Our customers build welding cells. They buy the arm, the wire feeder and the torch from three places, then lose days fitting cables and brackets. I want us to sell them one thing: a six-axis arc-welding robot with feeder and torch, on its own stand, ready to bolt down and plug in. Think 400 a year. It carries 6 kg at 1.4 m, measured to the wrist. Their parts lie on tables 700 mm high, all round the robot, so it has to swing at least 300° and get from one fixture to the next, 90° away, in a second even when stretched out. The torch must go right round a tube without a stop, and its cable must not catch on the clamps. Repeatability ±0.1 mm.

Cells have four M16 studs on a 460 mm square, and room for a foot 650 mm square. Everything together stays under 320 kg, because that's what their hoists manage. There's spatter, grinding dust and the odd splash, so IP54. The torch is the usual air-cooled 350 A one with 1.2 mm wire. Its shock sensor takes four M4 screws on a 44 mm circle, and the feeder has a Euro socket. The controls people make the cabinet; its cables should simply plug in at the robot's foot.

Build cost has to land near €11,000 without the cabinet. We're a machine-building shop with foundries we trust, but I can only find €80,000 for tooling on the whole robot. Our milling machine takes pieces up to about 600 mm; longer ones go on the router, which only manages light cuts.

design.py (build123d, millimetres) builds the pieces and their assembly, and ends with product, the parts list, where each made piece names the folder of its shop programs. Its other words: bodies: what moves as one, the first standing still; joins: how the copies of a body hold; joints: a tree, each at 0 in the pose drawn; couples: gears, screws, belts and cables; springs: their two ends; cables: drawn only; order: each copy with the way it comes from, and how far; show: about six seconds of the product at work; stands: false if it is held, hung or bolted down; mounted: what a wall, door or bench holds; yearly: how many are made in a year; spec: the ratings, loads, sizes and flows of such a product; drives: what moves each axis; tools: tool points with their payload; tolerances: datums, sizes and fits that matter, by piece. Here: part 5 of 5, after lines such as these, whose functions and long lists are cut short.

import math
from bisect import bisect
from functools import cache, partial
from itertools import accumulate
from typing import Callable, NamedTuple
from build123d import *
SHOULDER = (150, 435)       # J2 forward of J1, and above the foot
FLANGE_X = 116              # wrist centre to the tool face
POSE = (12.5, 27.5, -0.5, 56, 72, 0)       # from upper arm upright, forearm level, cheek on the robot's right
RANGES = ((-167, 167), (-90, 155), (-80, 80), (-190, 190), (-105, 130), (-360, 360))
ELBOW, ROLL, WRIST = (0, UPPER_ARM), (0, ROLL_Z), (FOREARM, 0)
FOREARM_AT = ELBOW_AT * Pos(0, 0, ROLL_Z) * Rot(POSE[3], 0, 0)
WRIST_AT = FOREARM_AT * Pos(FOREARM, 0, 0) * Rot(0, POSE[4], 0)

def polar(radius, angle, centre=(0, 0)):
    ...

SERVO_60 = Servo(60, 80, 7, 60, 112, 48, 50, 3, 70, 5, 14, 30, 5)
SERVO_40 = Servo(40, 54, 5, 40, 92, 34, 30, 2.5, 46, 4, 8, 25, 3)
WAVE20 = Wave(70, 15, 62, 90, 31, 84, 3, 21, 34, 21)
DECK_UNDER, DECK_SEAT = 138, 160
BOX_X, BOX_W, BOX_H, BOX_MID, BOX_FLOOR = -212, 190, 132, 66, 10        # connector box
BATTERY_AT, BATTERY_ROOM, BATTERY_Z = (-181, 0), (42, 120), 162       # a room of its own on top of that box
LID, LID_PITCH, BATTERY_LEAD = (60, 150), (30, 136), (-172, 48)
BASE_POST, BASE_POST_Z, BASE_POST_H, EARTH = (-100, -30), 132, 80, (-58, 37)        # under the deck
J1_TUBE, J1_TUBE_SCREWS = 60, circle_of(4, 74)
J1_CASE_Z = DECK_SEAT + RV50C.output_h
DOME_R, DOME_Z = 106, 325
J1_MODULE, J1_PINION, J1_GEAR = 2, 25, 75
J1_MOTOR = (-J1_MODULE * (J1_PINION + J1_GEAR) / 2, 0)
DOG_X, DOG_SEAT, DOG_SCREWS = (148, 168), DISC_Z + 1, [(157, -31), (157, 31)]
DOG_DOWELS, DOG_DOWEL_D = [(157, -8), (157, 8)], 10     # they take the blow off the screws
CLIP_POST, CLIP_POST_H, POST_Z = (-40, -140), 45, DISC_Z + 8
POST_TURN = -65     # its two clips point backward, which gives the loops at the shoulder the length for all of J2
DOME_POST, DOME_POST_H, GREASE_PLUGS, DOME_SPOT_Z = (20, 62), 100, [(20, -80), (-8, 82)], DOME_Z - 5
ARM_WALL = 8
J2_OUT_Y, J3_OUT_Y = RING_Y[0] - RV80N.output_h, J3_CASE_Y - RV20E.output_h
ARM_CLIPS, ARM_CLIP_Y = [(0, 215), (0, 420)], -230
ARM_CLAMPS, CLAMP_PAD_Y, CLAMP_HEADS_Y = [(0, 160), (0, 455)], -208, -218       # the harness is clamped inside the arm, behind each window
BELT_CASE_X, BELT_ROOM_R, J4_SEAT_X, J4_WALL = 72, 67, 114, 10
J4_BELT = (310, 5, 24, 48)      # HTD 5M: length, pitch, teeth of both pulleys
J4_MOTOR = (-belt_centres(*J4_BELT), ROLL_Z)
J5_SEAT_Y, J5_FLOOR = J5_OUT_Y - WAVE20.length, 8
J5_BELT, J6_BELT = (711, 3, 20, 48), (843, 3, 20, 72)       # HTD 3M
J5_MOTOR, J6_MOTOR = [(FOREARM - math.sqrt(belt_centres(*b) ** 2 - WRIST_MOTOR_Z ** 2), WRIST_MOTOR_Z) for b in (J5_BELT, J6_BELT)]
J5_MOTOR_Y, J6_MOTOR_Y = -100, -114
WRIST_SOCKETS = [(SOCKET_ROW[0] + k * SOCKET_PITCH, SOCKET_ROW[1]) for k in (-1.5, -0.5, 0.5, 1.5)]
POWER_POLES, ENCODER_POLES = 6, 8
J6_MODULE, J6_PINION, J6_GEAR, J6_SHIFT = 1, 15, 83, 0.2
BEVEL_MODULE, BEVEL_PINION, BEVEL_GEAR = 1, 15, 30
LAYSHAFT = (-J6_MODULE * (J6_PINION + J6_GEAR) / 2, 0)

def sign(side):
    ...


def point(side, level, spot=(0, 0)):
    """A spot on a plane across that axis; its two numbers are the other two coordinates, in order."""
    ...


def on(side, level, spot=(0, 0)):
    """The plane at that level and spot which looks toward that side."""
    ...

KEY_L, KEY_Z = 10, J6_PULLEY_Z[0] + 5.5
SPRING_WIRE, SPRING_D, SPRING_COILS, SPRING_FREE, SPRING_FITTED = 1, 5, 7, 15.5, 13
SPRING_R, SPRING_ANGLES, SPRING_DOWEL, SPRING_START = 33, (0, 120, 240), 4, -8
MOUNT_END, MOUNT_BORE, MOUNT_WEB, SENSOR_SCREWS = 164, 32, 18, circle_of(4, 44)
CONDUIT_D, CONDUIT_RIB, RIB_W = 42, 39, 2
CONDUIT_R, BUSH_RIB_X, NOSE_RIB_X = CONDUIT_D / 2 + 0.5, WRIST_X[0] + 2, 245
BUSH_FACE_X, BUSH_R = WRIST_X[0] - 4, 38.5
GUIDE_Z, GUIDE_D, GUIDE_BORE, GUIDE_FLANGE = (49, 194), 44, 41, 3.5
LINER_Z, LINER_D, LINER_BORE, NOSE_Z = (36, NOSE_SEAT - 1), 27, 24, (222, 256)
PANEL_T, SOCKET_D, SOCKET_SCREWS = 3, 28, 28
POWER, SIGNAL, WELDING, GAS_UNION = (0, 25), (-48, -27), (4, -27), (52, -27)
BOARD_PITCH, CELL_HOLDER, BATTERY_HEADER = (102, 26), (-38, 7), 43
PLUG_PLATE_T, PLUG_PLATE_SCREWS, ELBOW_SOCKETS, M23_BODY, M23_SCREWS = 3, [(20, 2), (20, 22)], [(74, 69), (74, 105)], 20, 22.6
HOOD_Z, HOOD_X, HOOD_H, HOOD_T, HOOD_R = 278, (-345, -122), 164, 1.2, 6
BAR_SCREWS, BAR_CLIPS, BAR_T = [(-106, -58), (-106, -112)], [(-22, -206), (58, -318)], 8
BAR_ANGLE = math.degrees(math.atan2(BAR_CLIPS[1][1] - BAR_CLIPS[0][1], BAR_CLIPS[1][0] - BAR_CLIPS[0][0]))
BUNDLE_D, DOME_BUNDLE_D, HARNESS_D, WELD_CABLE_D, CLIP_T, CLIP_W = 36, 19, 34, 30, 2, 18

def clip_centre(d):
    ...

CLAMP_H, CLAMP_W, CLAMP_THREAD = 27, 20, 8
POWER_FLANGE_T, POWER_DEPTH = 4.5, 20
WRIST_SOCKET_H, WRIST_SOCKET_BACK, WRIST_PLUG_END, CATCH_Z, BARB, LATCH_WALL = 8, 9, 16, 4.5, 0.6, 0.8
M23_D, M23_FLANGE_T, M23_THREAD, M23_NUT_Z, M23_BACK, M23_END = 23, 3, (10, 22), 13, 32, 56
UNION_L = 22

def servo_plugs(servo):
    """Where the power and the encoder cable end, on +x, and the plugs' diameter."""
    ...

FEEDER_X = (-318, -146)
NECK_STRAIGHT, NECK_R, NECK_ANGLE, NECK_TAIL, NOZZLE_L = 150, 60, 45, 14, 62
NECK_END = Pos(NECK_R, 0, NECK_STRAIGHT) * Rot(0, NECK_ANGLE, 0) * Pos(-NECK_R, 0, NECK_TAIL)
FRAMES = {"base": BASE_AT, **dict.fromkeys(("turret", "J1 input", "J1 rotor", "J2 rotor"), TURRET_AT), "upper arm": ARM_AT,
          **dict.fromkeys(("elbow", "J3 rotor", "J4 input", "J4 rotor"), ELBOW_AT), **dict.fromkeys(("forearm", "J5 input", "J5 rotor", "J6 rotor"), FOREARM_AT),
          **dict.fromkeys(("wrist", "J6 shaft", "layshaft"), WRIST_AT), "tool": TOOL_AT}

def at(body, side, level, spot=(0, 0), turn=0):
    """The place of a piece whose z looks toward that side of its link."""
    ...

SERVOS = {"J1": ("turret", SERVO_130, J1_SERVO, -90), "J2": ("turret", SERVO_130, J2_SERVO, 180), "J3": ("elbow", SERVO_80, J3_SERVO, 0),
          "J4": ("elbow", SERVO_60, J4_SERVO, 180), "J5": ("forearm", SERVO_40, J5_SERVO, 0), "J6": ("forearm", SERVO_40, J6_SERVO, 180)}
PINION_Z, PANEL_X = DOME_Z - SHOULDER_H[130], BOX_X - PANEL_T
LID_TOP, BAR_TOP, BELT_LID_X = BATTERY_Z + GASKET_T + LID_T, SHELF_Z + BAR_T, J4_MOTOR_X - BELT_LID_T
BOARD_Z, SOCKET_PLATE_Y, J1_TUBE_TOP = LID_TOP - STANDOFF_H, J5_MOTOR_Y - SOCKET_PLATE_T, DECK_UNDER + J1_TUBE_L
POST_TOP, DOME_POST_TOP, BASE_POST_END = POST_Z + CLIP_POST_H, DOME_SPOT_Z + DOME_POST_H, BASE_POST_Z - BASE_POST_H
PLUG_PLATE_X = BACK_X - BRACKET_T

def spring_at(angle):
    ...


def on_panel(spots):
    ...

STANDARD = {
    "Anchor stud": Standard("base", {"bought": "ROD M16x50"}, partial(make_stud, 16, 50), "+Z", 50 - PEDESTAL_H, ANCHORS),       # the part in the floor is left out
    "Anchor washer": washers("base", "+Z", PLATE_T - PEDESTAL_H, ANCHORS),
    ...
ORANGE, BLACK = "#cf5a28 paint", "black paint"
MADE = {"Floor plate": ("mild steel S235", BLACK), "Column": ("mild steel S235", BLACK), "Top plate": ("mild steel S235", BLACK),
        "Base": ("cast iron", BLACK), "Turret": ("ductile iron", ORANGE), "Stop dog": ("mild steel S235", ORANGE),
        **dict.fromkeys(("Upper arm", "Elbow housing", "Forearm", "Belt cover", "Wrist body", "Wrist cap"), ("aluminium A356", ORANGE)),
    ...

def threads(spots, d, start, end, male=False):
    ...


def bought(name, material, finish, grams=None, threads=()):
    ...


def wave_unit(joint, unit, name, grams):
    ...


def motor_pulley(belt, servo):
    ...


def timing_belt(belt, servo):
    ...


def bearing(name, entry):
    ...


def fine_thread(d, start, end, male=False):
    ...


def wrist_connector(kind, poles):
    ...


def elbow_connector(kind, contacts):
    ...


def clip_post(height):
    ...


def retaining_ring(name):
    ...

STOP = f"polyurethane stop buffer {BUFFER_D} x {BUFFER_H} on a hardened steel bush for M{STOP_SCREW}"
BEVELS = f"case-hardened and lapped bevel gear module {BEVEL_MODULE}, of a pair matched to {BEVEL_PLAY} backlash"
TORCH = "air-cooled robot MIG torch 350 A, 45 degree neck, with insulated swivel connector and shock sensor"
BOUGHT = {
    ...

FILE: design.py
    **wave_unit("J5", WAVE20, "hollow strain wave reducer size 20, 50:1, 33 N m", (350, 400, 170)),
    "J4 motor pulley": motor_pulley(J4_BELT, SERVO_60), "Wrist motor pulley": motor_pulley(J5_BELT, SERVO_40),
    "J4 belt": timing_belt(J4_BELT, SERVO_60), "J5 belt": timing_belt(J5_BELT, SERVO_40), "J6 belt": timing_belt(J6_BELT, SERVO_40),
    "Bevel pinion": bought(f"{BEVELS}, {BEVEL_PINION} teeth, bore 6, hub cross-drilled", "steel", "steel"),
    "Bevel gear": bought(f"{BEVELS}, {BEVEL_GEAR} teeth, bore 8, hub cross-drilled", "steel", "steel"),
    "Key": bought(f"parallel key DIN 6885 A 2 x 2 x {KEY_L}", "steel", "steel"),
    **bearing("Drive", bought("sealed ball bearing 688-2RS, 8 x 16 x 5", "steel", "steel")), **bearing("Layshaft", {"bought": "BEARING 608"}), **bearing("Cap", {"bought": "BEARING 698"}),
    "Needle bearing outer ring": bought("drawn cup needle roller bearing HK 1210, 12 x 16 x 10", "steel", "steel"),
    "Snap ring": retaining_ring("snap ring clip for bores SB 16"), "Wheel circlip": retaining_ring("circlip DIN 471 55 x 2"), "Nose circlip": retaining_ring("circlip DIN 471 52 x 2"),
    **{name: bought(f"clip-on edge trim for {wall} mm, cut to length", "rubber EPDM", "black rubber") for name, wall in (("Low window trim", ARM_WALL), ("High window trim", ARM_WALL), ("Notch trim", HOOD_T))},
    "V-ring": bought("V-ring seal VA-45", "rubber NBR", "black rubber"), "Liner": bought(f"polyamide tube {LINER_D} x 1.5, cut to {LINER_Z[1] - LINER_Z[0]}", "PA6", "black plastic"),
    **{f"{joint} edge bush": bought(f"push-on insulating end bush for {d} mm conduit", "PA6", "black plastic") for joint, d in (("J1", J1_TUBE), ("J4", GUIDE_D))},
    **bearing("Rear", bought("sealed ball bearing 6810-2RS, 50 x 65 x 7", "steel", "steel")), **bearing("Front", bought("ball bearing 6811, 55 x 72 x 9", "steel", "steel")),
    "Lifting eye": bought("lifting eye bolt DIN 580 M12", "steel", "zinc steel", threads=threads([(0, 0)], 12, 0, -20.5, True)),
    "Buffer": bought(STOP, "TPU", "#4a2c20 plastic"), "Buffer bush": bought(STOP, "steel", "zinc steel"),
    "Clip post": clip_post(CLIP_POST_H), "Base clip post": clip_post(BASE_POST_H), "Dome clip post": clip_post(DOME_POST_H),
    **{f"{name} clip": bought(f"rubber-lined P-clip DIN 3016, {d} mm", "steel", BLACK) for name, d in (("Harness", HARNESS_D), ("Cable", WELD_CABLE_D), ("Bundle", BUNDLE_D), ("Dome", DOME_BUNDLE_D))},
    "Harness clamp": bought(f"rubber-lined two-screw pipe clamp, {HARNESS_D} mm, with M6 boss", "steel", "zinc steel", 60, threads([(0, 0)], 6, 0, CLAMP_THREAD)),
    "Welding socket": bought("insulated single-pole flange socket 400 A", "PA6-GF30", "black plastic", 110),
    "Gas union": bought("bulkhead union M10 x 1 for 4 mm gas hose", "brass", "brass", threads=fine_thread(10, 0, -10, True)),
    "Power socket": bought("heavy-duty rectangular connector, size 24B bulkhead housing with six modules, 400 V", "aluminium", "dark grey paint", 420),
    "Socket": bought(f"keyed circular flange socket for a {SOCKET_D} mm hole, 26 signal contacts", "aluminium", "dark grey paint", 70),
    **wrist_connector("power", POWER_POLES), **wrist_connector("encoder", ENCODER_POLES),
    **elbow_connector("power", "11 poles and earth, 320 V 8 A"), **elbow_connector("encoder", "17 poles, screened"),
    "Wire feeder": bought("four-roll robot wire feeder 24 V 80 W with gas valve and Euro central socket", "aluminium", "dark grey paint", 4500),
    "Shock sensor": bought(TORCH, "aluminium", "aluminium", 480, threads(SENSOR_SCREWS, 4, 0, 10)), "Sensor boot": bought(TORCH, "rubber", "black rubber"),
    "Hand nut": bought(TORCH, "PA6-GF30", "black plastic"), "Torch neck": bought(TORCH, "brass", "dark grey paint"),
    "Contact tip": bought(TORCH, "copper", "copper"), "Gas nozzle": bought(TORCH, "copper", "#6b4a3a paint")}


def copies(*names):
    """Every copy of each standard part, and the first of any other name that has no number."""
    numbered = lambda name: name[0] == "@" or name.rpartition("-")[2].isdigit()
    return [c for n in names for c in ([n] if numbered(n) else [f"{n}-{k + 1}" for k in range(len(STANDARD[n].spots) if n in STANDARD else 1)])]


def pair(name):
    return f"{name}-1", f"{name}-2"


def stop(number):
    return f"Buffer-{number}", f"Buffer bush-{number}"


TORCH_PARTS = "Shock sensor", "Sensor boot", "Hand nut", "Torch neck", "Contact tip", "Gas nozzle"
WHEEL_SPRINGS = [f"Wheel spring-{k + 1}" for k in range(len(SPRING_ANGLES))]
ELBOW_SOCKET_PARTS, ELBOW_PLUG_PARTS = [(f"Elbow power {half}", f"Elbow encoder {half}") for half in ("socket", "plug")]
WRIST_SOCKET_PARTS, WRIST_PLUG_PARTS = [(*pair(f"Wrist power {half}"), *pair(f"Wrist encoder {half}")) for half in ("socket", "plug")]
BODIES = {
    "base": ["Floor plate", "Column", "Top plate", "Base", "Cable tube", "J1 edge bush", *stop(1), "Base clip post", "Bundle clip", "Connector plate", "Power socket", "Socket", "Welding socket",
             "Gas union", "Lid gasket", "Battery lid", "Battery board", "J1 reducer output"],
    "turret": ["Turret", "J1 reducer case", "J1 servo", "Stop dog", "Lifting eye", *stop(2), "Clip post", "Dome clip post", "Harness clip-1", "Cable clip-1", "Dome clip",
               "J2 servo", "J2 reducer case"],
    "J1 input": ["J1 reducer input", "Centre gear"], "J1 rotor": ["J1 rotor", "J1 pinion"], "J2 rotor": ["J2 rotor", "J2 reducer input"],
    "upper arm": ["Upper arm", "J2 reducer output", "J3 reducer output", "Cable clip-2", "Cable clip-3", *pair("Harness clamp"), "Low window trim", "High window trim"],
    "elbow": ["Elbow housing", "J3 reducer case", "J3 servo", *stop(3), *stop(4), "Feeder bracket", "Wire feeder", "Feeder cover", "Cable support", "Harness clip-2", "Harness clip-3",
              "Cable clip-4", "Cable clip-5", "Cable clip-6", "Notch trim", "Plug plate", *ELBOW_SOCKET_PARTS, *ELBOW_PLUG_PARTS,
              "J4 motor plate", "Belt case lid", "J4 servo", "J4 belt", "J4 circular spline"],
    "J3 rotor": ["J3 rotor", "J3 reducer input"], "J4 input": ["J4 wave generator", "J4 pulley"], "J4 rotor": ["J4 rotor", "J4 motor pulley"],
    "forearm": ["Forearm", "J4 flexspline", "Guide tube", "Cover gasket", "Belt cover", *pair("Wrist motor plate"), "J5 servo", "J6 servo", "J5 belt", "J6 belt", "J5 circular spline",
                "V-ring", "J4 edge bush", "Liner", "Conduit nose", "Nose circlip", "Socket plate", *WRIST_SOCKET_PARTS, *WRIST_PLUG_PARTS],
    "J5 input": ["J5 wave generator", "J5 pulley"], "J5 rotor": ["J5 rotor", "Wrist motor pulley-1"], "J6 rotor": ["J6 rotor", "Wrist motor pulley-2"],
    "wrist": ["Wrist body", "J5 flexspline", "Wrist cap", "Conduit bush", "Bearing sleeve", "Snap ring",
              *(f"{name} bearing outer ring" for name in ("Needle", "Drive", "Layshaft", "Cap", "Rear", "Front"))],
    "J6 shaft": ["Drive shaft", "J6 pulley", "Key", "Bevel pinion", "Drive bearing inner ring"],
    "layshaft": ["Layshaft", "Bevel gear", "Layshaft bearing inner ring", "Cap bearing inner ring"],
    "tool": ["Spindle", "Split wheel", *WHEEL_SPRINGS, "Wheel circlip", "Rear bearing inner ring", "Front bearing inner ring", "Tool flange", "Torch mount", *TORCH_PARTS]}


def spot_in(body, spot):
    return [round(v, 4) for v in (FRAMES[body] * Pos(*spot)).position]


def way_in(body, way):
    return [round(v, 7) for v in (FRAMES[body] * Pos(*Vector(way).normalized())).position - FRAMES[body].position]


def hinge(name, carrier, body, axis, spot=(0, 0), level=0):
    """A hinge along that axis of the moving link; J1 to J6 have their ranges counted from the pose as drawn."""
    joint = {"name": name, "type": "hinge", "on": carrier, "moves": body, "at": spot_in(body, point(axis, level, spot)), "axis": way_in(body, point(axis, 1))}
    if len(name) == 2:
        joint["range"] = [end - POSE[int(name[1]) - 1] for end in RANGES[int(name[1]) - 1]]
    return joint


def couple(follows, drive, first, second, **how):
    return {"follows": follows, "drive": drive, "between": copies(first, second), **how}


def drive(joint, rated, peak, speed, **more):
    return {"joint": joint, "by": copies(f"{joint} servo", f"{joint} rotor"), "rated": rated, "peak": peak, "speed": speed, "brake": True, **more}


def put(body, side, travel, *names):
    return {"put": copies(*names), "from": way_in(body, point(side, sign(side))), "travel": travel}


def lead(body, name, *moves):
    """A step for a copy that goes round corners; its moves count from its place outward."""
    return {"put": copies(name), "path": [[Vector(move).length * v for v in way_in(body, move)] for move in moves]}


def each(body, side, travel, *names):
    """One step for each name, all from the same side."""
    return [put(body, side, travel, name) for name in names]


def group(name, first, *steps):
    return {"group": name, "steps": [{"put": copies(*first)}, *steps]}


def rings(name):
    return f"{name} bearing inner ring", f"{name} bearing outer ring"


def cycloid_parts(joint):
    return [f"{joint} reducer {part}" for part in ("case", "output", "input")]


def wave_parts(joint):
    return [f"{joint} {part}" for part in ("circular spline", "flexspline", "wave generator")]


def servo_parts(joint):
    return f"{joint} servo", f"{joint} rotor"


def slip_on(belt):
    return {"put": copies(belt), "in_place": "wound"}


def wrist_motor(joint, number):
    return [group(joint + " motor", servo_parts(joint), put("forearm", "-Y", 40, f"Wrist motor plate-{number}"), put("forearm", "+Y", 110, joint + " servo screw"),
                  put("forearm", "-Y", 40, f"Wrist motor pulley-{number}"), put("forearm", "-X", 20, joint + " set screw")),
            put("forearm", "-Y", 160, f"@{joint} motor"), slip_on(joint + " belt"), put("forearm", "-Y", 160, joint + " plate screw")]


ORDER = [
    # pedestal
    {"put": copies("Floor plate")}, *each("base", "+Z", 80, "Column", "Top plate", "Anchor stud", "Anchor washer", "Anchor nut", "Foot dowel", "Foot diamond pin"),
    # J1: the turret lies on its back, and reducer and base go in from below
    group("J1 reducer", cycloid_parts("J1"), *each("turret", "+Z", 50, "Centre gear", "Centre gear screw")),
    group("battery", ["Battery lid"], put("base", "+Z", 30, "Standoff"), *each("base", "-Z", 30, "Battery board", "Board screw")),
    group("base", ["Base"], *each("base", "+Z", 34, "Lid gasket", "@battery", "Battery lid screw"), put("base", "+Z", 110, "J1 output O-ring"), *each("base", "+Y", 40, "Drain plug ring", "Drain plug")),
    group("cable tube", ["Cable tube"], put("base", "+Z", 210, "J1 tube O-ring")),
    group("turntable", ["Turret"], put("turret", "+Z", 40, "J1 lip seal"), put("turret", "+Z", 40, "Lifting eye"),
          *each("turret", "-Z", 260, "J1 case O-ring", "@J1 reducer", "J1 case screw", "Stop dog dowel", "Stop dog", "Stop dog screw", "@base", "J1 output screw"),
          *each("base", "-Z", 350, "@cable tube", "Cable tube screw", "Earth lug", "Earth lock washer", "Earth screw", "Base clip post", "Bundle clip", "Base clip screw"), put("base", "+Z", 30, "J1 edge bush"),
          put("base", "-X", 50, *stop(1)), put("base", "-X", 50, "J1 buffer screw")),
    put("base", "+Z", 100, "@turntable"), *each("base", "+Z", 70, "Foot washer", "Foot bolt"),
    group("J1 motor", servo_parts("J1"), *each("turret", "-Z", 60, "J1 pinion", "Pinion washer", "Pinion screw")),
    *each("turret", "+Z", 240, "J1 servo O-ring", "@J1 motor", "J1 servo screw"), *each("turret", "+Z", 50, "Grease plug ring", "Grease plug"),
    *each("turret", "+Z", 50, "Clip post", "Harness clip-1", "Cable clip-1", "Post clip screw", "Dome clip post", "Dome clip", "Dome clip screw"),
    # J2 and the upper arm, into which the harness is drawn on the bench
    put("turret", "-Y", 60, "J2 case O-ring"), put("turret", "-Y", 80, *cycloid_parts("J2")), put("turret", "-Y", 70, "J2 case screw"), put("turret", "-Y", 70, *stop(2)), put("turret", "-Y", 70, "J2 buffer screw"),
    put("turret", "+Y", 110, "J2 servo O-ring"), put("turret", "+Y", 160, *servo_parts("J2")), *each("turret", "+Y", 240, "J2 servo screw", "J2 plug ring", "J2 grease plug"),
    group("upper arm", ["Upper arm"], put("upper arm", "+Y", 40, "J2 output O-ring", "J3 output O-ring"),
          lead("upper arm", "Harness clamp-1", (0, 8, 0), (0, 0, -50), (0, 4, -70), (0, -110, 0)), lead("upper arm", "Harness clamp-2", (0, 3, 0), (0, 0, 80), (0, -90, 0)),
          put("upper arm", "-Y", 30, "Arm clamp screw"), lead("upper arm", "Low window trim", (0, 7, -30), (0, -60, 0)), lead("upper arm", "High window trim", (0, 7, 30), (0, -60, 0))),
    *each("upper arm", "-Y", 130, "@upper arm", "J2 output washer", "J2 output screw", "J2 outlet ring", "J2 outlet plug"),
    put("upper arm", "-Y", 40, "Cable clip-2", "Cable clip-3"), put("upper arm", "-Y", 40, "Arm clip screw"),
    # J3
    group("elbow", ["Elbow housing"], put("elbow", "-Y", 40, "J3 case O-ring"), put("elbow", "-Y", 70, *cycloid_parts("J3")), put("elbow", "-Y", 60, "J3 case screw"),
          put("elbow", "-Y", 60, *stop(3), *stop(4)), put("elbow", "-Y", 60, "J3 buffer screw"),
          put("elbow", "+Y", 120, "J3 servo O-ring"), put("elbow", "+Y", 160, *servo_parts("J3")), *each("elbow", "+Y", 170, "J3 servo screw", "J3 plug ring", "J3 grease plug")),
    put("elbow", "+Y", 80, "@elbow"), *each("upper arm", "-Y", 120, "J3 output washer", "J3 output screw", "J3 outlet ring", "J3 outlet plug"),
    # the wrist with J6; a stepped mandrel presses seal and cup into the sleeve, and body and cap are warmed to take their bearings;
    # the layshaft gets both bearings on the bench and goes in meshed with the spindle; the conduit bush goes on last, so that a sleeve can back the spindle's rear bearing
    group("J6 shaft", ["Drive shaft"], put("wrist", "+Y", 30, "Bevel pinion"), put("wrist", "+X", 15, "Bevel pinion pin")),
    group("J6 input", ["Bearing sleeve"], *each("wrist", "+Y", 30, "Drive shaft seal", "Needle bearing outer ring"), put("wrist", "-Y", 20, "Bevel pinion shim"),
          put("wrist", "-Y", 20, *rings("Drive")), *each("wrist", "-Y", 20, "Drive bearing shim", "Snap ring"), put("wrist", "+Y", 90, "@J6 shaft"), put("wrist", "+X", 40, "Key")),
    group("split wheel", ["Split wheel"], put("tool", "+X", 15, "Split wheel dowel"), put("tool", "+X", 15, *WHEEL_SPRINGS)),
    group("layshaft", ["Layshaft"], put("wrist", "-X", 40, *rings("Layshaft")), put("wrist", "+X", 40, *rings("Cap"))),
    group("spindle", ["Spindle"], *each("tool", "-X", 90, "Spindle wheel dowel", "@split wheel", "Wheel circlip"), put("tool", "+X", 20, "Flange dowel"), put("wrist", "-Y", 30, "@layshaft")),
    group("wrist", ["Wrist body"], put("wrist", "+Y", 14, "Mastering screw"), put("wrist", "-Y", 50, "Bevel gear"), put("wrist", "+X", 70, "Bevel gear shim"),
          put("wrist", "+X", 110, *rings("Rear")), put("wrist", "+X", 110, "@spindle"), put("wrist", "-Y", 30, "Bevel gear pin"), put("wrist", "+X", 40, *rings("Front")),
          *each("wrist", "+X", 50, "Spindle shim", "Layshaft shim", "Cap dowel", "Cap diamond pin", "Wrist cap", "Cap screw", "J6 lip seal", "Tool flange", "Flange screw", "Tool dowel"),
          *each("wrist", "-X", 50, "Conduit bush", "Conduit bush screw"),
          *each("wrist", "+Y", 20, "J6 inlet ring", "J6 inlet plug"), *each("wrist", "-Z", 20, "J6 outlet ring", "J6 outlet plug"),
          *each("wrist", "-Y", 90, "Sleeve O-ring", "@J6 input", "Sleeve screw"), put("wrist", "-Y", 90, *wave_parts("J5")), put("wrist", "-Y", 60, "J5 output screw")),
    # the forearm: the wrist leads are laid in with the guide tube, and the motors are plugged in before the cover is shut
    group("liner", ["Conduit nose"], put("forearm", "-X", 30, "Liner")),
    group("wrist sockets", ["Socket plate"], put("forearm", "+Y", 30, *WRIST_SOCKET_PARTS)),
    group("forearm", ["Forearm"], *each("forearm", "-X", 170, "@liner", "Guide tube", "Guide tube screw"), *each("forearm", "-Y", 60, "@wrist sockets", "Socket plate screw"),
          *(lead("forearm", name, (100, 0, 0), (0, 150, 0)) for name in ("Nose shim", "Nose circlip")),
          put("forearm", "+Y", 90, "@wrist"), *each("forearm", "-Y", 60, "J5 fixed screw", "Blanking screw", "J5 pulley", "J5 pulley screw"), *wrist_motor("J5", 1),
          *each("forearm", "-Y", 40, "J6 pulley", "J6 pulley washer", "J6 pulley screw"), *wrist_motor("J6", 2), put("forearm", "-Y", 50, *WRIST_PLUG_PARTS),
          *each("forearm", "-Y", 50, "Cover gasket", "Belt cover", "Belt cover screw"), put("forearm", "-X", 150, *wave_parts("J4")), put("forearm", "-X", 100, "J4 output screw")),
    # J4: the belt hangs on the motor's flanged pulley, and slides onto the large one, which has no flange
    put("elbow", "+X", 150, "@forearm"), *each("elbow", "-X", 90, "J4 fixed screw", "J4 pulley", "J4 pulley screw"),
    group("J4 motor", servo_parts("J4"), put("elbow", "+X", 50, "J4 motor plate"), put("elbow", "-X", 150, "J4 servo screw"), put("elbow", "+X", 40, "J4 motor pulley"), put("elbow", "-Y", 30, "J4 set screw"),
          slip_on("J4 belt")),
    put("elbow", "-X", 55, "@J4 motor"), *each("elbow", "-X", 70, "J4 plate screw", "Belt case lid", "Belt case lid screw", "V-ring", "J4 edge bush"),
    # welding equipment
    *each("elbow", "-X", 40, "Feeder bracket", "Bracket screw"), *each("elbow", "+Z", 60, "Cable support", "Support screw"),
    lead("elbow", "Cable clip-6", (-40, 0, 4), (0, 0, 100)), put("elbow", "+Z", 60, "Loop guide screw"),
    group("elbow sockets", ["Plug plate"], put("elbow", "+X", 40, *ELBOW_SOCKET_PARTS), put("elbow", "+X", 30, "Elbow socket screw")),
    *each("elbow", "-X", 40, "@elbow sockets", "Plug plate screw"), put("elbow", "+X", 30, *ELBOW_PLUG_PARTS), *each("elbow", "+Z", 190, "Wire feeder", "Feeder screw"),
    put("elbow", "+Z", 50, "Harness clip-2", "Harness clip-3"), put("elbow", "+Z", 50, "Cable clip-4", "Cable clip-5"), put("elbow", "+Z", 50, "Support clip screw"),
    group("feeder cover", ["Feeder cover"], put("elbow", "-Z", 40, "Notch trim")),
    put("elbow", "+Z", 230, "@feeder cover"), put("elbow", "-Y", 20, "Right cover screw"), put("elbow", "+Y", 20, "Left cover screw"),
    # the connector panel is shut once all lines have come down the J1 tube
    group("connector panel", ["Connector plate"], put("base", "-X", 30, "Power socket", "Socket", "Welding socket", "Gas union"), put("base", "-X", 30, "Power socket screw", "Socket screw"),
          put("base", "+X", 30, "Union nut")),
    *each("base", "-X", 60, "@connector panel", "Panel screw"),
    # torch
    group("torch", TORCH_PARTS, *each("tool", "-X", 70, "Torch mount", "Sensor screw")), put("tool", "+X", 70, "@torch"),
    *({"put": copies("Mount screw")[k:k + 3], "path": [[70 * v for v in way_in("tool", (1, 0, 0))], [120 * v for v in way_in("tool", (0, 0, way))]]} for k, way in ((0, 1), (3, -1)))]


def through(body, *points):
    """Points of a cable on one link: x, y, z and its direction there."""
    return [[body, spot_in(body, p[:3]), way_in(body, p[3:])] for p in points]


def cable(d, finish, *stretches):
    return {"d": d, "finish": finish, "through": [p for stretch in stretches for p in stretch]}


def plug(joint, which, way=1):
    """A cable's end (or with way -1, its start) in a servo's power (0) or encoder (1) plug."""
    body, servo, place, turn = SERVOS[joint]
    seat = on(*place).location * Rot(0, 0, turn)
    return through(body, (*(seat * Pos(*servo_plugs(servo)[0][which])).position, *(seat.position - (seat * Pos(way, 0, 0)).position)))


def bent(radius, *corners):
    """Points of a cable that runs straight from corner to corner, and takes each with that radius."""
    ways = [(Vector(b) - Vector(a)).normalized() for a, b in zip(corners, corners[1:])]
    points = [(*corners[0], *ways[0])]
    for corner, u, v in zip(map(Vector, corners[1:]), ways, ways[1:]):
        half = math.acos(u.dot(v)) / 2
        back, rise = radius * math.tan(half), radius / math.cos(half) - radius
        points += [(*(corner - u * back), *u), (*(corner + (v - u).normalized() * rise), *(u + v)), (*(corner + v * back), *v)]
    return [*points, (*corners[-1], *ways[-1])]


SPREAD = 1.35       # of the lanes, from the clip to the tube


def up_the_tube(source, x, y):
    """From the back of the connector plate, through its lane at x, y in the bundle clip, to the top of the J1 tube, where the lines lie loose."""
    side, high = on_panel([source])[0]
    depth, across, up = {POWER: (POWER_DEPTH, 2, 0.6), SIGNAL: (16, 0.3, 0.3), WELDING: (16, 0, 0), GAS_UNION: (UNION_L, 0, 0)}[source]
    z, loose = BASE_POST_END - clip_centre(BUNDLE_D)[1] - x, (SPREAD * x, SPREAD * y)
    return (through("base", (PANEL_X + depth, side + across * y, high - up * x, 1, 0, 0), (BASE_POST[0] - CLIP_W / 2, y, z, 1, 0, 0),
                    *bent(74 + loose[0], (BASE_POST[0] + CLIP_W / 2, y, z), (loose[0], y, z), (*loose, DECK_UNDER)))
            + through("turret", (*loose, J1_TUBE_TOP, 0, 0, 1)))


def to_the_dome(source, lane, x, z):
    """A J1 or J2 lead, on from the tube to the clip on the dome, that far from its centre."""
    out, up = clip_centre(DOME_BUNDLE_D)
    (a, b), x, z = (SPREAD * v for v in lane), DOME_POST[0] - out + x, DOME_POST_TOP + up + z
    return up_the_tube(source, *lane) + through("turret", *bent(52 - b, (a, b, J1_TUBE_TOP), (x, b, z), (x, DOME_POST[1] + CLIP_W / 2, z))[1:])


def in_clip(body, side, level, spot, turn, d, way=1):
    """The points where a cable of that diameter enters and leaves its P-clip."""
    seat, (x, z) = on(side, level, spot).location * Rot(0, 0, turn), clip_centre(d)
    return through(body, *((*(seat * Pos(x, end * CLIP_W / 2, z)).position, *((seat * Pos(0, way, 0)).position - seat.position)) for end in (-way, way)))


POST_HARNESS = in_clip("turret", "+Z", POST_TOP, CLIP_POST, POST_TURN + 180, HARNESS_D)
POST_WELD = in_clip("turret", "+Z", POST_TOP + CLIP_T, CLIP_POST, POST_TURN, WELD_CABLE_D, -1)
BAR_HARNESS = [p for c in BAR_CLIPS[::-1] for p in in_clip("elbow", "+Z", BAR_TOP, c, BAR_ANGLE + 90, HARNESS_D)]
ARM_HARNESS = [(x, CLAMP_PAD_Y + CLAMP_H, z + way * CLAMP_W / 2, 0, 0, 1) for x, z in ARM_CLAMPS for way in (-1, 1)]
BRANCH = through("elbow", (-18, -160, 118, -0.55, 0.8, 0.2))
J3_BRANCH = through("elbow", (50, 104, 130, 0, 0.1, -1))
LOOP_Y, LOOP_Z = ELBOW_SOCKETS[0][0], (ELBOW_SOCKETS[0][1] + ELBOW_SOCKETS[1][1]) / 2
LOOP_GUIDE_X, LOOP_GUIDE_Z = BAR_SCREWS[0][0] + clip_centre(WELD_CABLE_D)[0], BAR_TOP + clip_centre(WELD_CABLE_D)[1] - 2
LOOP = bent(56, (-20, LOOP_Y, LOOP_Z), (48, LOOP_Y, LOOP_Z), (52, -126, 80), (LOOP_GUIDE_X + 4, -126, LOOP_GUIDE_Z), (LOOP_GUIDE_X, -12, LOOP_GUIDE_Z), (-20, -12, 132))[2:]


def to_the_plug_plate(number, d, low):
    """A wrist cable of the harness, past the J3 servo and round into the back of its socket."""
    (y, z), back = ELBOW_SOCKETS[number], PLUG_PLATE_X - M23_BACK
    return cable(d, "black rubber", J3_BRANCH, through("elbow", *bent(34, (-20, 130, low), (back - 36, 130, low), (back - 36, y, z), (back, y, z))))


def into_the_loop(number, d):
    return cable(d, "black rubber", through("elbow", (PLUG_PLATE_X + M23_END, *ELBOW_SOCKETS[number], 1, 0, 0), LOOP[0]))


def wrist_lead(number, d, angle, lane, aside=0):
    """From the slack loop, between liner and guide tube, and in its lane behind the motor shelf to its socket."""
    (y, z), (x, row) = polar((LINER_D + GUIDE_BORE) / 4, angle), WRIST_SOCKETS[number]
    return cable(d, "black rubber", through("elbow", LOOP[-1]),
                 through("forearm", (LINER_Z[0], y, z, 1, 0, 0), (GUIDE_Z[1] - 16, y, z, 1, 0, 0), (209, -37, z, 0.5, -1, 0), (240, -59, row + lane, 1, -0.1, 0),
                         (x - 30, -59, row + lane, 1, 0, 0), (x + aside, J5_MOTOR_Y + WRIST_SOCKET_BACK, row, 0, -1, 0)))


def flying_lead(joint, which, number, d, *behind):
    """A wrist motor's own lead: round the front of the shelf, to its plug in that socket."""
    (x, row), lane, top = WRIST_SOCKETS[number], 7 * (number - 1.5), J5_MOTOR_Y - WRIST_PLUG_END
    return cable(d, "black rubber", plug(joint, which, -1), through("forearm", *behind, (424 + lane, -92, -24, 0, -1, 0.45), (392, top - 22, row + lane, -1, 0, 0.1), (x + 22, top - 22, row + lane, -1, 0, 0), (x, top, row, 0, 1, 0)))


# Conduit and torch cable are 530 long between nose and bush; with J5 at 130 degrees and bends of three diameters of that cable, they need 521.
# The conduit bends to 1.6 of its own diameters, so it is a wear part, and is changed with the wire liner.
CONDUIT = Bezier((NOSE_Z[1], 0, 0), (356, 0, 0), (481, -131, 171), (354, 272, -35), (624, 0, 357), (613, 0, 84), (627, 0, 39))
CORRUGATION, CORRUGATION_PITCH = 3.5, 6
CONDUIT_TAIL = Line(((WRIST_AT.inverse() * FOREARM_AT * Pos(CONDUIT @ 1)).position.X, 0, 0), (BUSH_FACE_X + 2, 0, 0))      # on the wrist


def conduit_ribs(path):
    """The conduit's ring ribs are drawn as a helix"""
    count = 5 * int(path.length / CORRUGATION_PITCH)
    for k in range(count + 1):
        way = path % (k / count)
        out = way.cross(Vector(0, 1, 0)).normalized().rotate(Axis((0, 0, 0), way), 72 * k) * (CONDUIT_D - CORRUGATION) / 2
        yield *(path @ (k / count) + out), *(way.cross(out) + way * CORRUGATION_PITCH / math.tau)


# Supply rails, all from the cabinet, where each has its fuse or breaker:
#   servo power: six drives on a 310 V link, each with an overload trip; peak 18 A for J1, 30 A for J2, 12 A for J3, 8 A for J4, 4 A each for J5 and J6; cores of 1.5, 0.75 and, for the wrist, 0.5 mm2
#     power socket: a module of three 40 A contacts each for J1 and J2, and one of six 16 A contacts each for J3 with J4 and J5 with J6
#   earth: from the power socket's frame to the earth screw in the base, and as a core of each power cable to its motor's frame
#   brakes: 24 V 3 A through the safety relay, by a module of their own and one pair in each power cable (J5, J6: beside it); the stop button drops the drives' contactor and this rail
#   encoders: 5 V 1 A and RS-485 from each drive, by the round socket; 3.6 V from the battery board keeps their turn counts
#   feeder and gas valve, 24 V 5 A, and the shock sensor's contact in the stop circuit: the sixth module, control lead, torch cable
#   welding: 350 A from the welding socket by 95 mm2 to the feeder and on in the torch cable; the return goes from the work to the source
#   shielding gas: from the union by its hose to the feeder's valve and on in the torch cable
#   through J4, each wrist motor has three thin-walled leads for the gap of 7: 4 x 0.5 mm2 screened (5.5), brake 2 x 0.25 (3.5), and encoder, three screened pairs (5.5)
# All that twist are torsion cables for 360 degrees a metre; they lie free for 0.47 m or more between the clips at J1,
# and for 0.56 m from the elbow plugs to the J4 tube, where the loop slides in a clip that is too wide to grip it.
# Over all of J2 both sleeves bend on 3.5 of their diameters or more. The elbow's loops are shorter: there that holds for the leads, which lie loose in the sleeves.
# Cables that share a sleeve are drawn as one
CABLES = [
    cable(9, "black rubber", to_the_dome(POWER, (-5.3, 12.4), -5, 0), through("turret", (-55, 130, 451, -1, 0.1, 0.4)), plug("J1", 0)),
    cable(7, "black rubber", to_the_dome(SIGNAL, (1.2, 7.5), 0, 6), through("turret", (-8, 120, 446, -0.35, 1, 0.35), (-52, 160, 484, -1, 0, 0.75), (-96, 116, 513, -0.2, -1, 0.1)), plug("J1", 1)),
    cable(9, "black rubber", to_the_dome(POWER, (9.2, 9.8), 5, 0), plug("J2", 0)),
    cable(7, "black rubber", to_the_dome(SIGNAL, (2.6, 14.2), 0, -6), plug("J2", 1)),
    cable(3, "red rubber", through("base", (BATTERY_AT[0], -BATTERY_HEADER, BOARD_Z - 9, 0, 0, -1), (-190, -24, BOX_H + 3, 0, 1, 0), (-190, 8, BOX_H + 3, 0, 1, 0), (-174, 28, BOX_H + 14, 0.3, 1, 0.2),
                                   (*BATTERY_LEAD, BOX_H, 0, 0, -1), (-168, 62, 70, 0, 0, -1), (PANEL_X + 16, 56, 44, -1, 0, 0))),
    cable(5, "#9ab82a rubber", through("base", (PANEL_X + POWER_DEPTH, 48, 96, 1, 0, 0), (-110, 42, 112, 1, -0.1, 0.5), (EARTH[0] - 6, EARTH[1], DECK_UNDER - 3.5, 1, 0, 0))),
    cable(14, "black rubber", up_the_tube(POWER, 6.5, -8.8), through("turret", (7, -38, 371, -0.1, -1, 0.35), (-3, -88, 354, -0.35, -0.65, -1)), POST_HARNESS[:1]),
    cable(10, "black rubber", up_the_tube(SIGNAL, 12.9, 1.2), through("turret", (21, -41, 377, 0, -1, 0), (9, -95, 338, -0.85, -0.65, -1)), POST_HARNESS[:1]),
    cable(19, "black rubber", up_the_tube(WELDING, -8.4, -1.2), through("turret", (2, -49, 390, 0.3, -1, 0.1), (17, -117, 344, -0.3, -0.9, -1)), POST_WELD[:1]),
    cable(8, "black rubber", up_the_tube(GAS_UNION, -3.4, -13.6), through("turret", (-7, -70, 375, 0.1, -1, 0), (3, -124, 344, -0.1, -1, -0.55)), POST_WELD[:1]),
    cable(7, "black rubber", up_the_tube(POWER, 4.5, 1.4), through("turret", (16, -50, 383, 0.25, -1, -0.1), (33, -120, 332, -0.1, -1, -0.8)), POST_WELD[:1]),
    # the J3 to J6 cables in their sleeve
    cable(HARNESS_D, "#8f8884 rubber", POST_HARNESS,
          through("turret", (-147, -171, 244, -0.1, -0.45, -0.95), (-101, -230, 164, 0.85, -0.5, -0.35), (116, -275, 300, 0.6, 0.05, 0.9)),
          through("upper arm", (-13, -204, 51, 0.15, 0.65, 0.9), *ARM_HARNESS, (-5, -220, 540, -0.45, -1, 0.7), (-18, -276, 562, 0.2, -1, 0.35)),
          through("elbow", (119, -351, 80, -0.1, 0.4, 1)), BAR_HARNESS[:1]),
    cable(HARNESS_D, "black rubber", BAR_HARNESS, BRANCH),
    cable(WELD_CABLE_D, "black rubber", POST_WELD, through("turret", (-121, -200, 262, -0.35, -0.45, -0.95), (-110, -249, 202, 0.55, -0.7, -0.5), (115, -276, 408, 0.3, 0.3, 1)),
          *(in_clip("upper arm", "-Y", ARM_CLIP_Y, c, 180, WELD_CABLE_D, -1) for c in ARM_CLIPS), through("upper arm", (-93, -251, 537, -0.3, -0.4, 1), (-90, -298, 580, 0.4, -1, 0.3)),
          through("elbow", (58, -386, 91, 0.1, 0.75, 1)), *(in_clip("elbow", "+Z", BAR_TOP + CLIP_T, c, BAR_ANGLE - 90, WELD_CABLE_D, -1) for c in BAR_CLIPS[::-1]),
          through("elbow", (-84, -131, 122, -0.35, 1, 0), (-104, -91, 117, -0.85, 1, -0.2), (FEEDER_X[1] - 4, -70, 112, -1, 0.05, 0))),
    # the J3, J5 and J6 cables cross behind the barrel in one sleeve
    cable(26, "black rubber", BRANCH, through("elbow", (-15, -114, 174, 0.7, 0.3, 1), (40, -44, 231, 0.25, 1, 0.5), (46, 40, 240, 0, 1, -0.25), (48, 94, 184, 0, 0.35, -1)), J3_BRANCH),
    to_the_plug_plate(0, 10, 28), to_the_plug_plate(1, 7, 62),
    cable(9, "black rubber", J3_BRANCH, through("elbow", (99, 82, 36, 0, -1, -1)), plug("J3", 0)),
    cable(7, "black rubber", J3_BRANCH, through("elbow", (82, 102, 36, 0, -0.6, -1)), plug("J3", 1)),
    cable(8, "black rubber", BRANCH, plug("J4", 0)), cable(6, "black rubber", BRANCH, plug("J4", 1)),
    # the J5 and J6 leads, with the slack loop in which J4 twists them
    into_the_loop(0, 12), into_the_loop(1, 10), cable(16, "black rubber", through("elbow", *LOOP)),
    wrist_lead(0, 3.5, 228, -14, -3), wrist_lead(0, 5.5, 211, -9, 2), wrist_lead(1, 5.5, 190, -3), wrist_lead(2, 3.5, 173, 2, -3), wrist_lead(2, 5.5, 156, 7, 2), wrist_lead(3, 5.5, 135, 13),
    flying_lead("J6", 0, 0, 6, (248, -10, -58, 0, 1, 0), (280, 16, -54, 1, 0.1, 0), (366, 12, -52, 1, -0.4, 0)),
    flying_lead("J6", 1, 1, 5, (252, 4, -66, 0, 1, 0), (280, 24, -64, 1, 0.1, 0), (368, 16, -60, 1, -0.4, 0)),
    flying_lead("J5", 0, 2, 6), flying_lead("J5", 1, 3, 5),
    # the torch cable, and the corrugated conduit that guards it from the nose to the wrist
    cable(22, "black rubber", through("elbow", (FEEDER_X[1] + 62, *ROLL, 1, 0, 0)), through("forearm", (LINER_Z[0], 0, 0, 1, 0, 0), (NOSE_RIB_X + RIB_W, 0, 0, 1, 0, 0))),
    cable(CONDUIT_D - CORRUGATION, "black plastic", through("forearm", (NOSE_RIB_X + RIB_W, 0, 0, 1, 0, 0), *((*(CONDUIT @ (k / 16)), *(CONDUIT % (k / 16))) for k in range(17))),
          through("wrist", (BUSH_FACE_X, 0, 0, 1, 0, 0), (BUSH_RIB_X, 0, 0, 1, 0, 0))),
    *(cable(CORRUGATION, "black plastic", through(body, *conduit_ribs(path))) for body, path in (("forearm", CONDUIT), ("wrist", CONDUIT_TAIL))),
    cable(22, "black rubber", through("wrist", (BUSH_RIB_X, 0, 0, 1, 0, 0)), through("tool", (MOUNT_END + 20, 0, 0, 1, 0, 0)))]

product = {
    "name": "Six-axis arc-welding robot",
    "yearly": 400,
    "pieces": {**{name: {"folder": name.lower().replace(" ", "_"), "material": material, "finish": finish} for name, (material, finish) in MADE.items()},
               **BOUGHT, **{name: part.entry for name, part in STANDARD.items()}},
    "bodies": {body: copies(*names, *(n for n, part in STANDARD.items() if part.body == body)) for body, names in BODIES.items()},

    "joins": [["Floor plate-1", "Column-1", "weld"], ["Column-1", "Top plate-1", "weld"],
              *([copy, *copies(seat), "press"] for names, seat in (
                  (["Foot dowel", "Foot diamond pin"], "Top plate"), (["Standoff"], "Battery lid"), (["J1 lip seal", "Stop dog dowel"], "Turret"), (["J1 edge bush"], "Cable tube"),
                  (["V-ring", "J4 edge bush"], "Guide tube"), (["Conduit nose"], "Forearm"), (["Liner"], "Conduit nose"),
                  (["Cap dowel", "Cap diamond pin", "Rear bearing outer ring", "Layshaft bearing outer ring"], "Wrist body"),
                  (["J6 lip seal", "Front bearing outer ring", "Cap bearing outer ring"], "Wrist cap"), (["Needle bearing outer ring", "Drive shaft seal"], "Bearing sleeve"),
                  (["Drive shaft", "Bevel pinion"], "Bevel pinion pin"), (["Layshaft", "Bevel gear"], "Bevel gear pin"),
                  (["Layshaft bearing inner ring", "Cap bearing inner ring"], "Layshaft"), (["Rear bearing inner ring", "Front bearing inner ring", "Flange dowel", "Spindle wheel dowel"], "Spindle"),
                  (["Split wheel dowel"], "Split wheel"), (["Tool dowel"], "Tool flange")) for copy in copies(*names)),
              *([*copies(*both), "snap"] for both in (("Snap ring", "Bearing sleeve"), ("Wheel circlip", "Spindle"), ("Nose circlip", "Conduit nose"),
                                                      *((socket, "Socket plate") for socket in WRIST_SOCKET_PARTS), *zip(WRIST_PLUG_PARTS, WRIST_SOCKET_PARTS))),
              *([*copies(*both), "clamp"] for both in (("Low window trim", "Upper arm"), ("High window trim", "Upper arm"), ("Notch trim", "Feeder cover")))],
    "springs": [{"copy": copy, **{end: ["tool", [round(v, 3) for v in (spring_at(angle) * Pos(0, 0, z)).position]] for end, z in (("from", 0), ("to", SPRING_FITTED))}}
                for copy, angle in zip(WHEEL_SPRINGS, SPRING_ANGLES)],
    "joints": [hinge("J1", "base", "turret", "Z", level=J1_CASE_Z), hinge("J2", "turret", "upper arm", "Y", level=J2_OUT_Y), hinge("J3", "upper arm", "elbow", "Y", level=J3_OUT_Y),
               hinge("J4", "elbow", "forearm", "X", level=J4_SEAT_X), hinge("J5", "forearm", "wrist", "Y"), hinge("J6", "wrist", "tool", "X"),
               hinge("J1 input", "turret", "J1 input", "Z", level=J1_CASE_Z), hinge("J1 rotor", "turret", "J1 rotor", "Z", J1_MOTOR, DOME_Z),
               hinge("J2 rotor", "turret", "J2 rotor", "Y", SHOULDER), hinge("J3 rotor", "elbow", "J3 rotor", "Y"),
               hinge("J4 input", "elbow", "J4 input", "X", ROLL, J4_SEAT_X), hinge("J4 rotor", "elbow", "J4 rotor", "X", J4_MOTOR),
               hinge("J5 input", "forearm", "J5 input", "Y", WRIST, J5_SEAT_Y), hinge("J5 rotor", "forearm", "J5 rotor", "Y", J5_MOTOR, J5_MOTOR_Y),
               hinge("layshaft", "wrist", "layshaft", "X", LAYSHAFT), hinge("J6 shaft", "wrist", "J6 shaft", "Y", level=J5_SEAT_Y),
               hinge("J6 rotor", "forearm", "J6 rotor", "Y", J6_MOTOR, J6_MOTOR_Y)],
    "couples": [couple("J1 input", "J1", "J1 reducer input", "J1 reducer output", ratio=-32.54, unit=True),
                couple("J1 rotor", "J1 input", "J1 pinion", "Centre gear", ratio=-J1_GEAR / J1_PINION),
                couple("J2 rotor", "J2", "J2 reducer input", "J2 reducer output", ratio=121, unit=True),
                couple("J3 rotor", "J3", "J3 reducer input", "J3 reducer output", ratio=-121, unit=True),
                couple("J4 input", "J4", "J4 wave generator", "J4 flexspline", ratio=-50, unit=True),
                couple("J4 rotor", "J4 input", "J4 motor pulley", "J4 pulley", belt="J4 belt-1"),
                couple("J5 input", "J5", "J5 wave generator", "J5 flexspline", ratio=-50, unit=True),
                couple("J5 rotor", "J5 input", "Wrist motor pulley-1", "J5 pulley", belt="J5 belt-1"),
                couple("layshaft", "J6", "Layshaft", "Spindle", ratio=-J6_GEAR / J6_PINION),
                couple("J6 shaft", "layshaft", "Bevel pinion", "Bevel gear", ratio=BEVEL_GEAR / BEVEL_PINION),
                # the J6 motor also turns with J5, which the controller corrects and this couple leaves out
                couple("J6 rotor", "J6 shaft", "Wrist motor pulley-2", "J6 pulley", belt="J6 belt-1")],
    # Torques are the motor's through its gearing, or the reducer's where that is less; the J6 drive is limited to twice its rated current.
    # At that peak the layshaft's 608 carries 1050 N of its static 1370, and the needle bearing 710 of 6000.
    "drives": [drive("J1", 460, 1225, 169), drive("J2", 745, 1960, 149), drive("J3", 167, 412, 223), drive("J4", 76, 216, 270), drive("J5", 33, 73, 220), drive("J6", 17, 34, 416, **{"with": "J5"})],
    "tools": [{"on": "Tool flange-1", "at": spot_in("tool", (FLANGE_X, 0, 0)), "payload_kg": 6}],
    # Both dowels of the stop dog bear the blow along their own line, so neither is a diamond pin, and their holes have close positions
    "tolerances": {name: {"features": [{"at": list(spot), "d": DOG_DOWEL_D, "size": "H7", "position": 0.01} for spot in spots]}
                   for name, spots in (("Turret", [(x, y, DOG_SEAT + 4) for x, y in DOG_DOWELS]), ("Stop dog", [(y, -6, x - DOG_X[0]) for x, y in DOG_DOWELS]))},
    "cables": CABLES,
    "order": ORDER,
    "show": [{"move": {"J2": -12, "J3": -8}, "seconds": 0.6}, {"move": {"J1": -70, "J4": -POSE[3], "J5": -10, "J6": -180}, "seconds": 1.2},
             {"move": {"J2": 12, "J3": 8, "J5": -29}, "seconds": 0.7}, {"move": {"J6": 180}, "seconds": 2, "steady": True},
             {"move": {"J2": 2, "J3": 22, "J5": -33}, "seconds": 1, "steady": True}, {"move": dict.fromkeys(("J1", "J2", "J3", "J4", "J5", "J6"), 0), "seconds": 1.3}],
    "stands": False,
    "mounted": copies("Floor plate", "Anchor stud"),
    # Water that enters the gap under the turret's disc stays above the shut deck, and leaves by the drain in the drum.
    # IP54 holds with liquid sealant under the connector plate, the J4 motor plate, its lid and the wrist cap, and foam stoppers in both cable tubes; these are left out
    "spec": {"grams": 282000, "ip": 54, "mates": [["Tool flange-1", "PCD 69"]],
             "flows": [{"of": "argon with CO2", "bar": 0.2, "in": spot_in("tool", (MOUNT_END + 10, 0, 0)), "bore": 1.5,
                        "out": [round(v, 2) for v in (at("tool", "+X", MOUNT_END) * NECK_END * Pos(5.7, 0, NOZZLE_L - 5)).position]}]}}
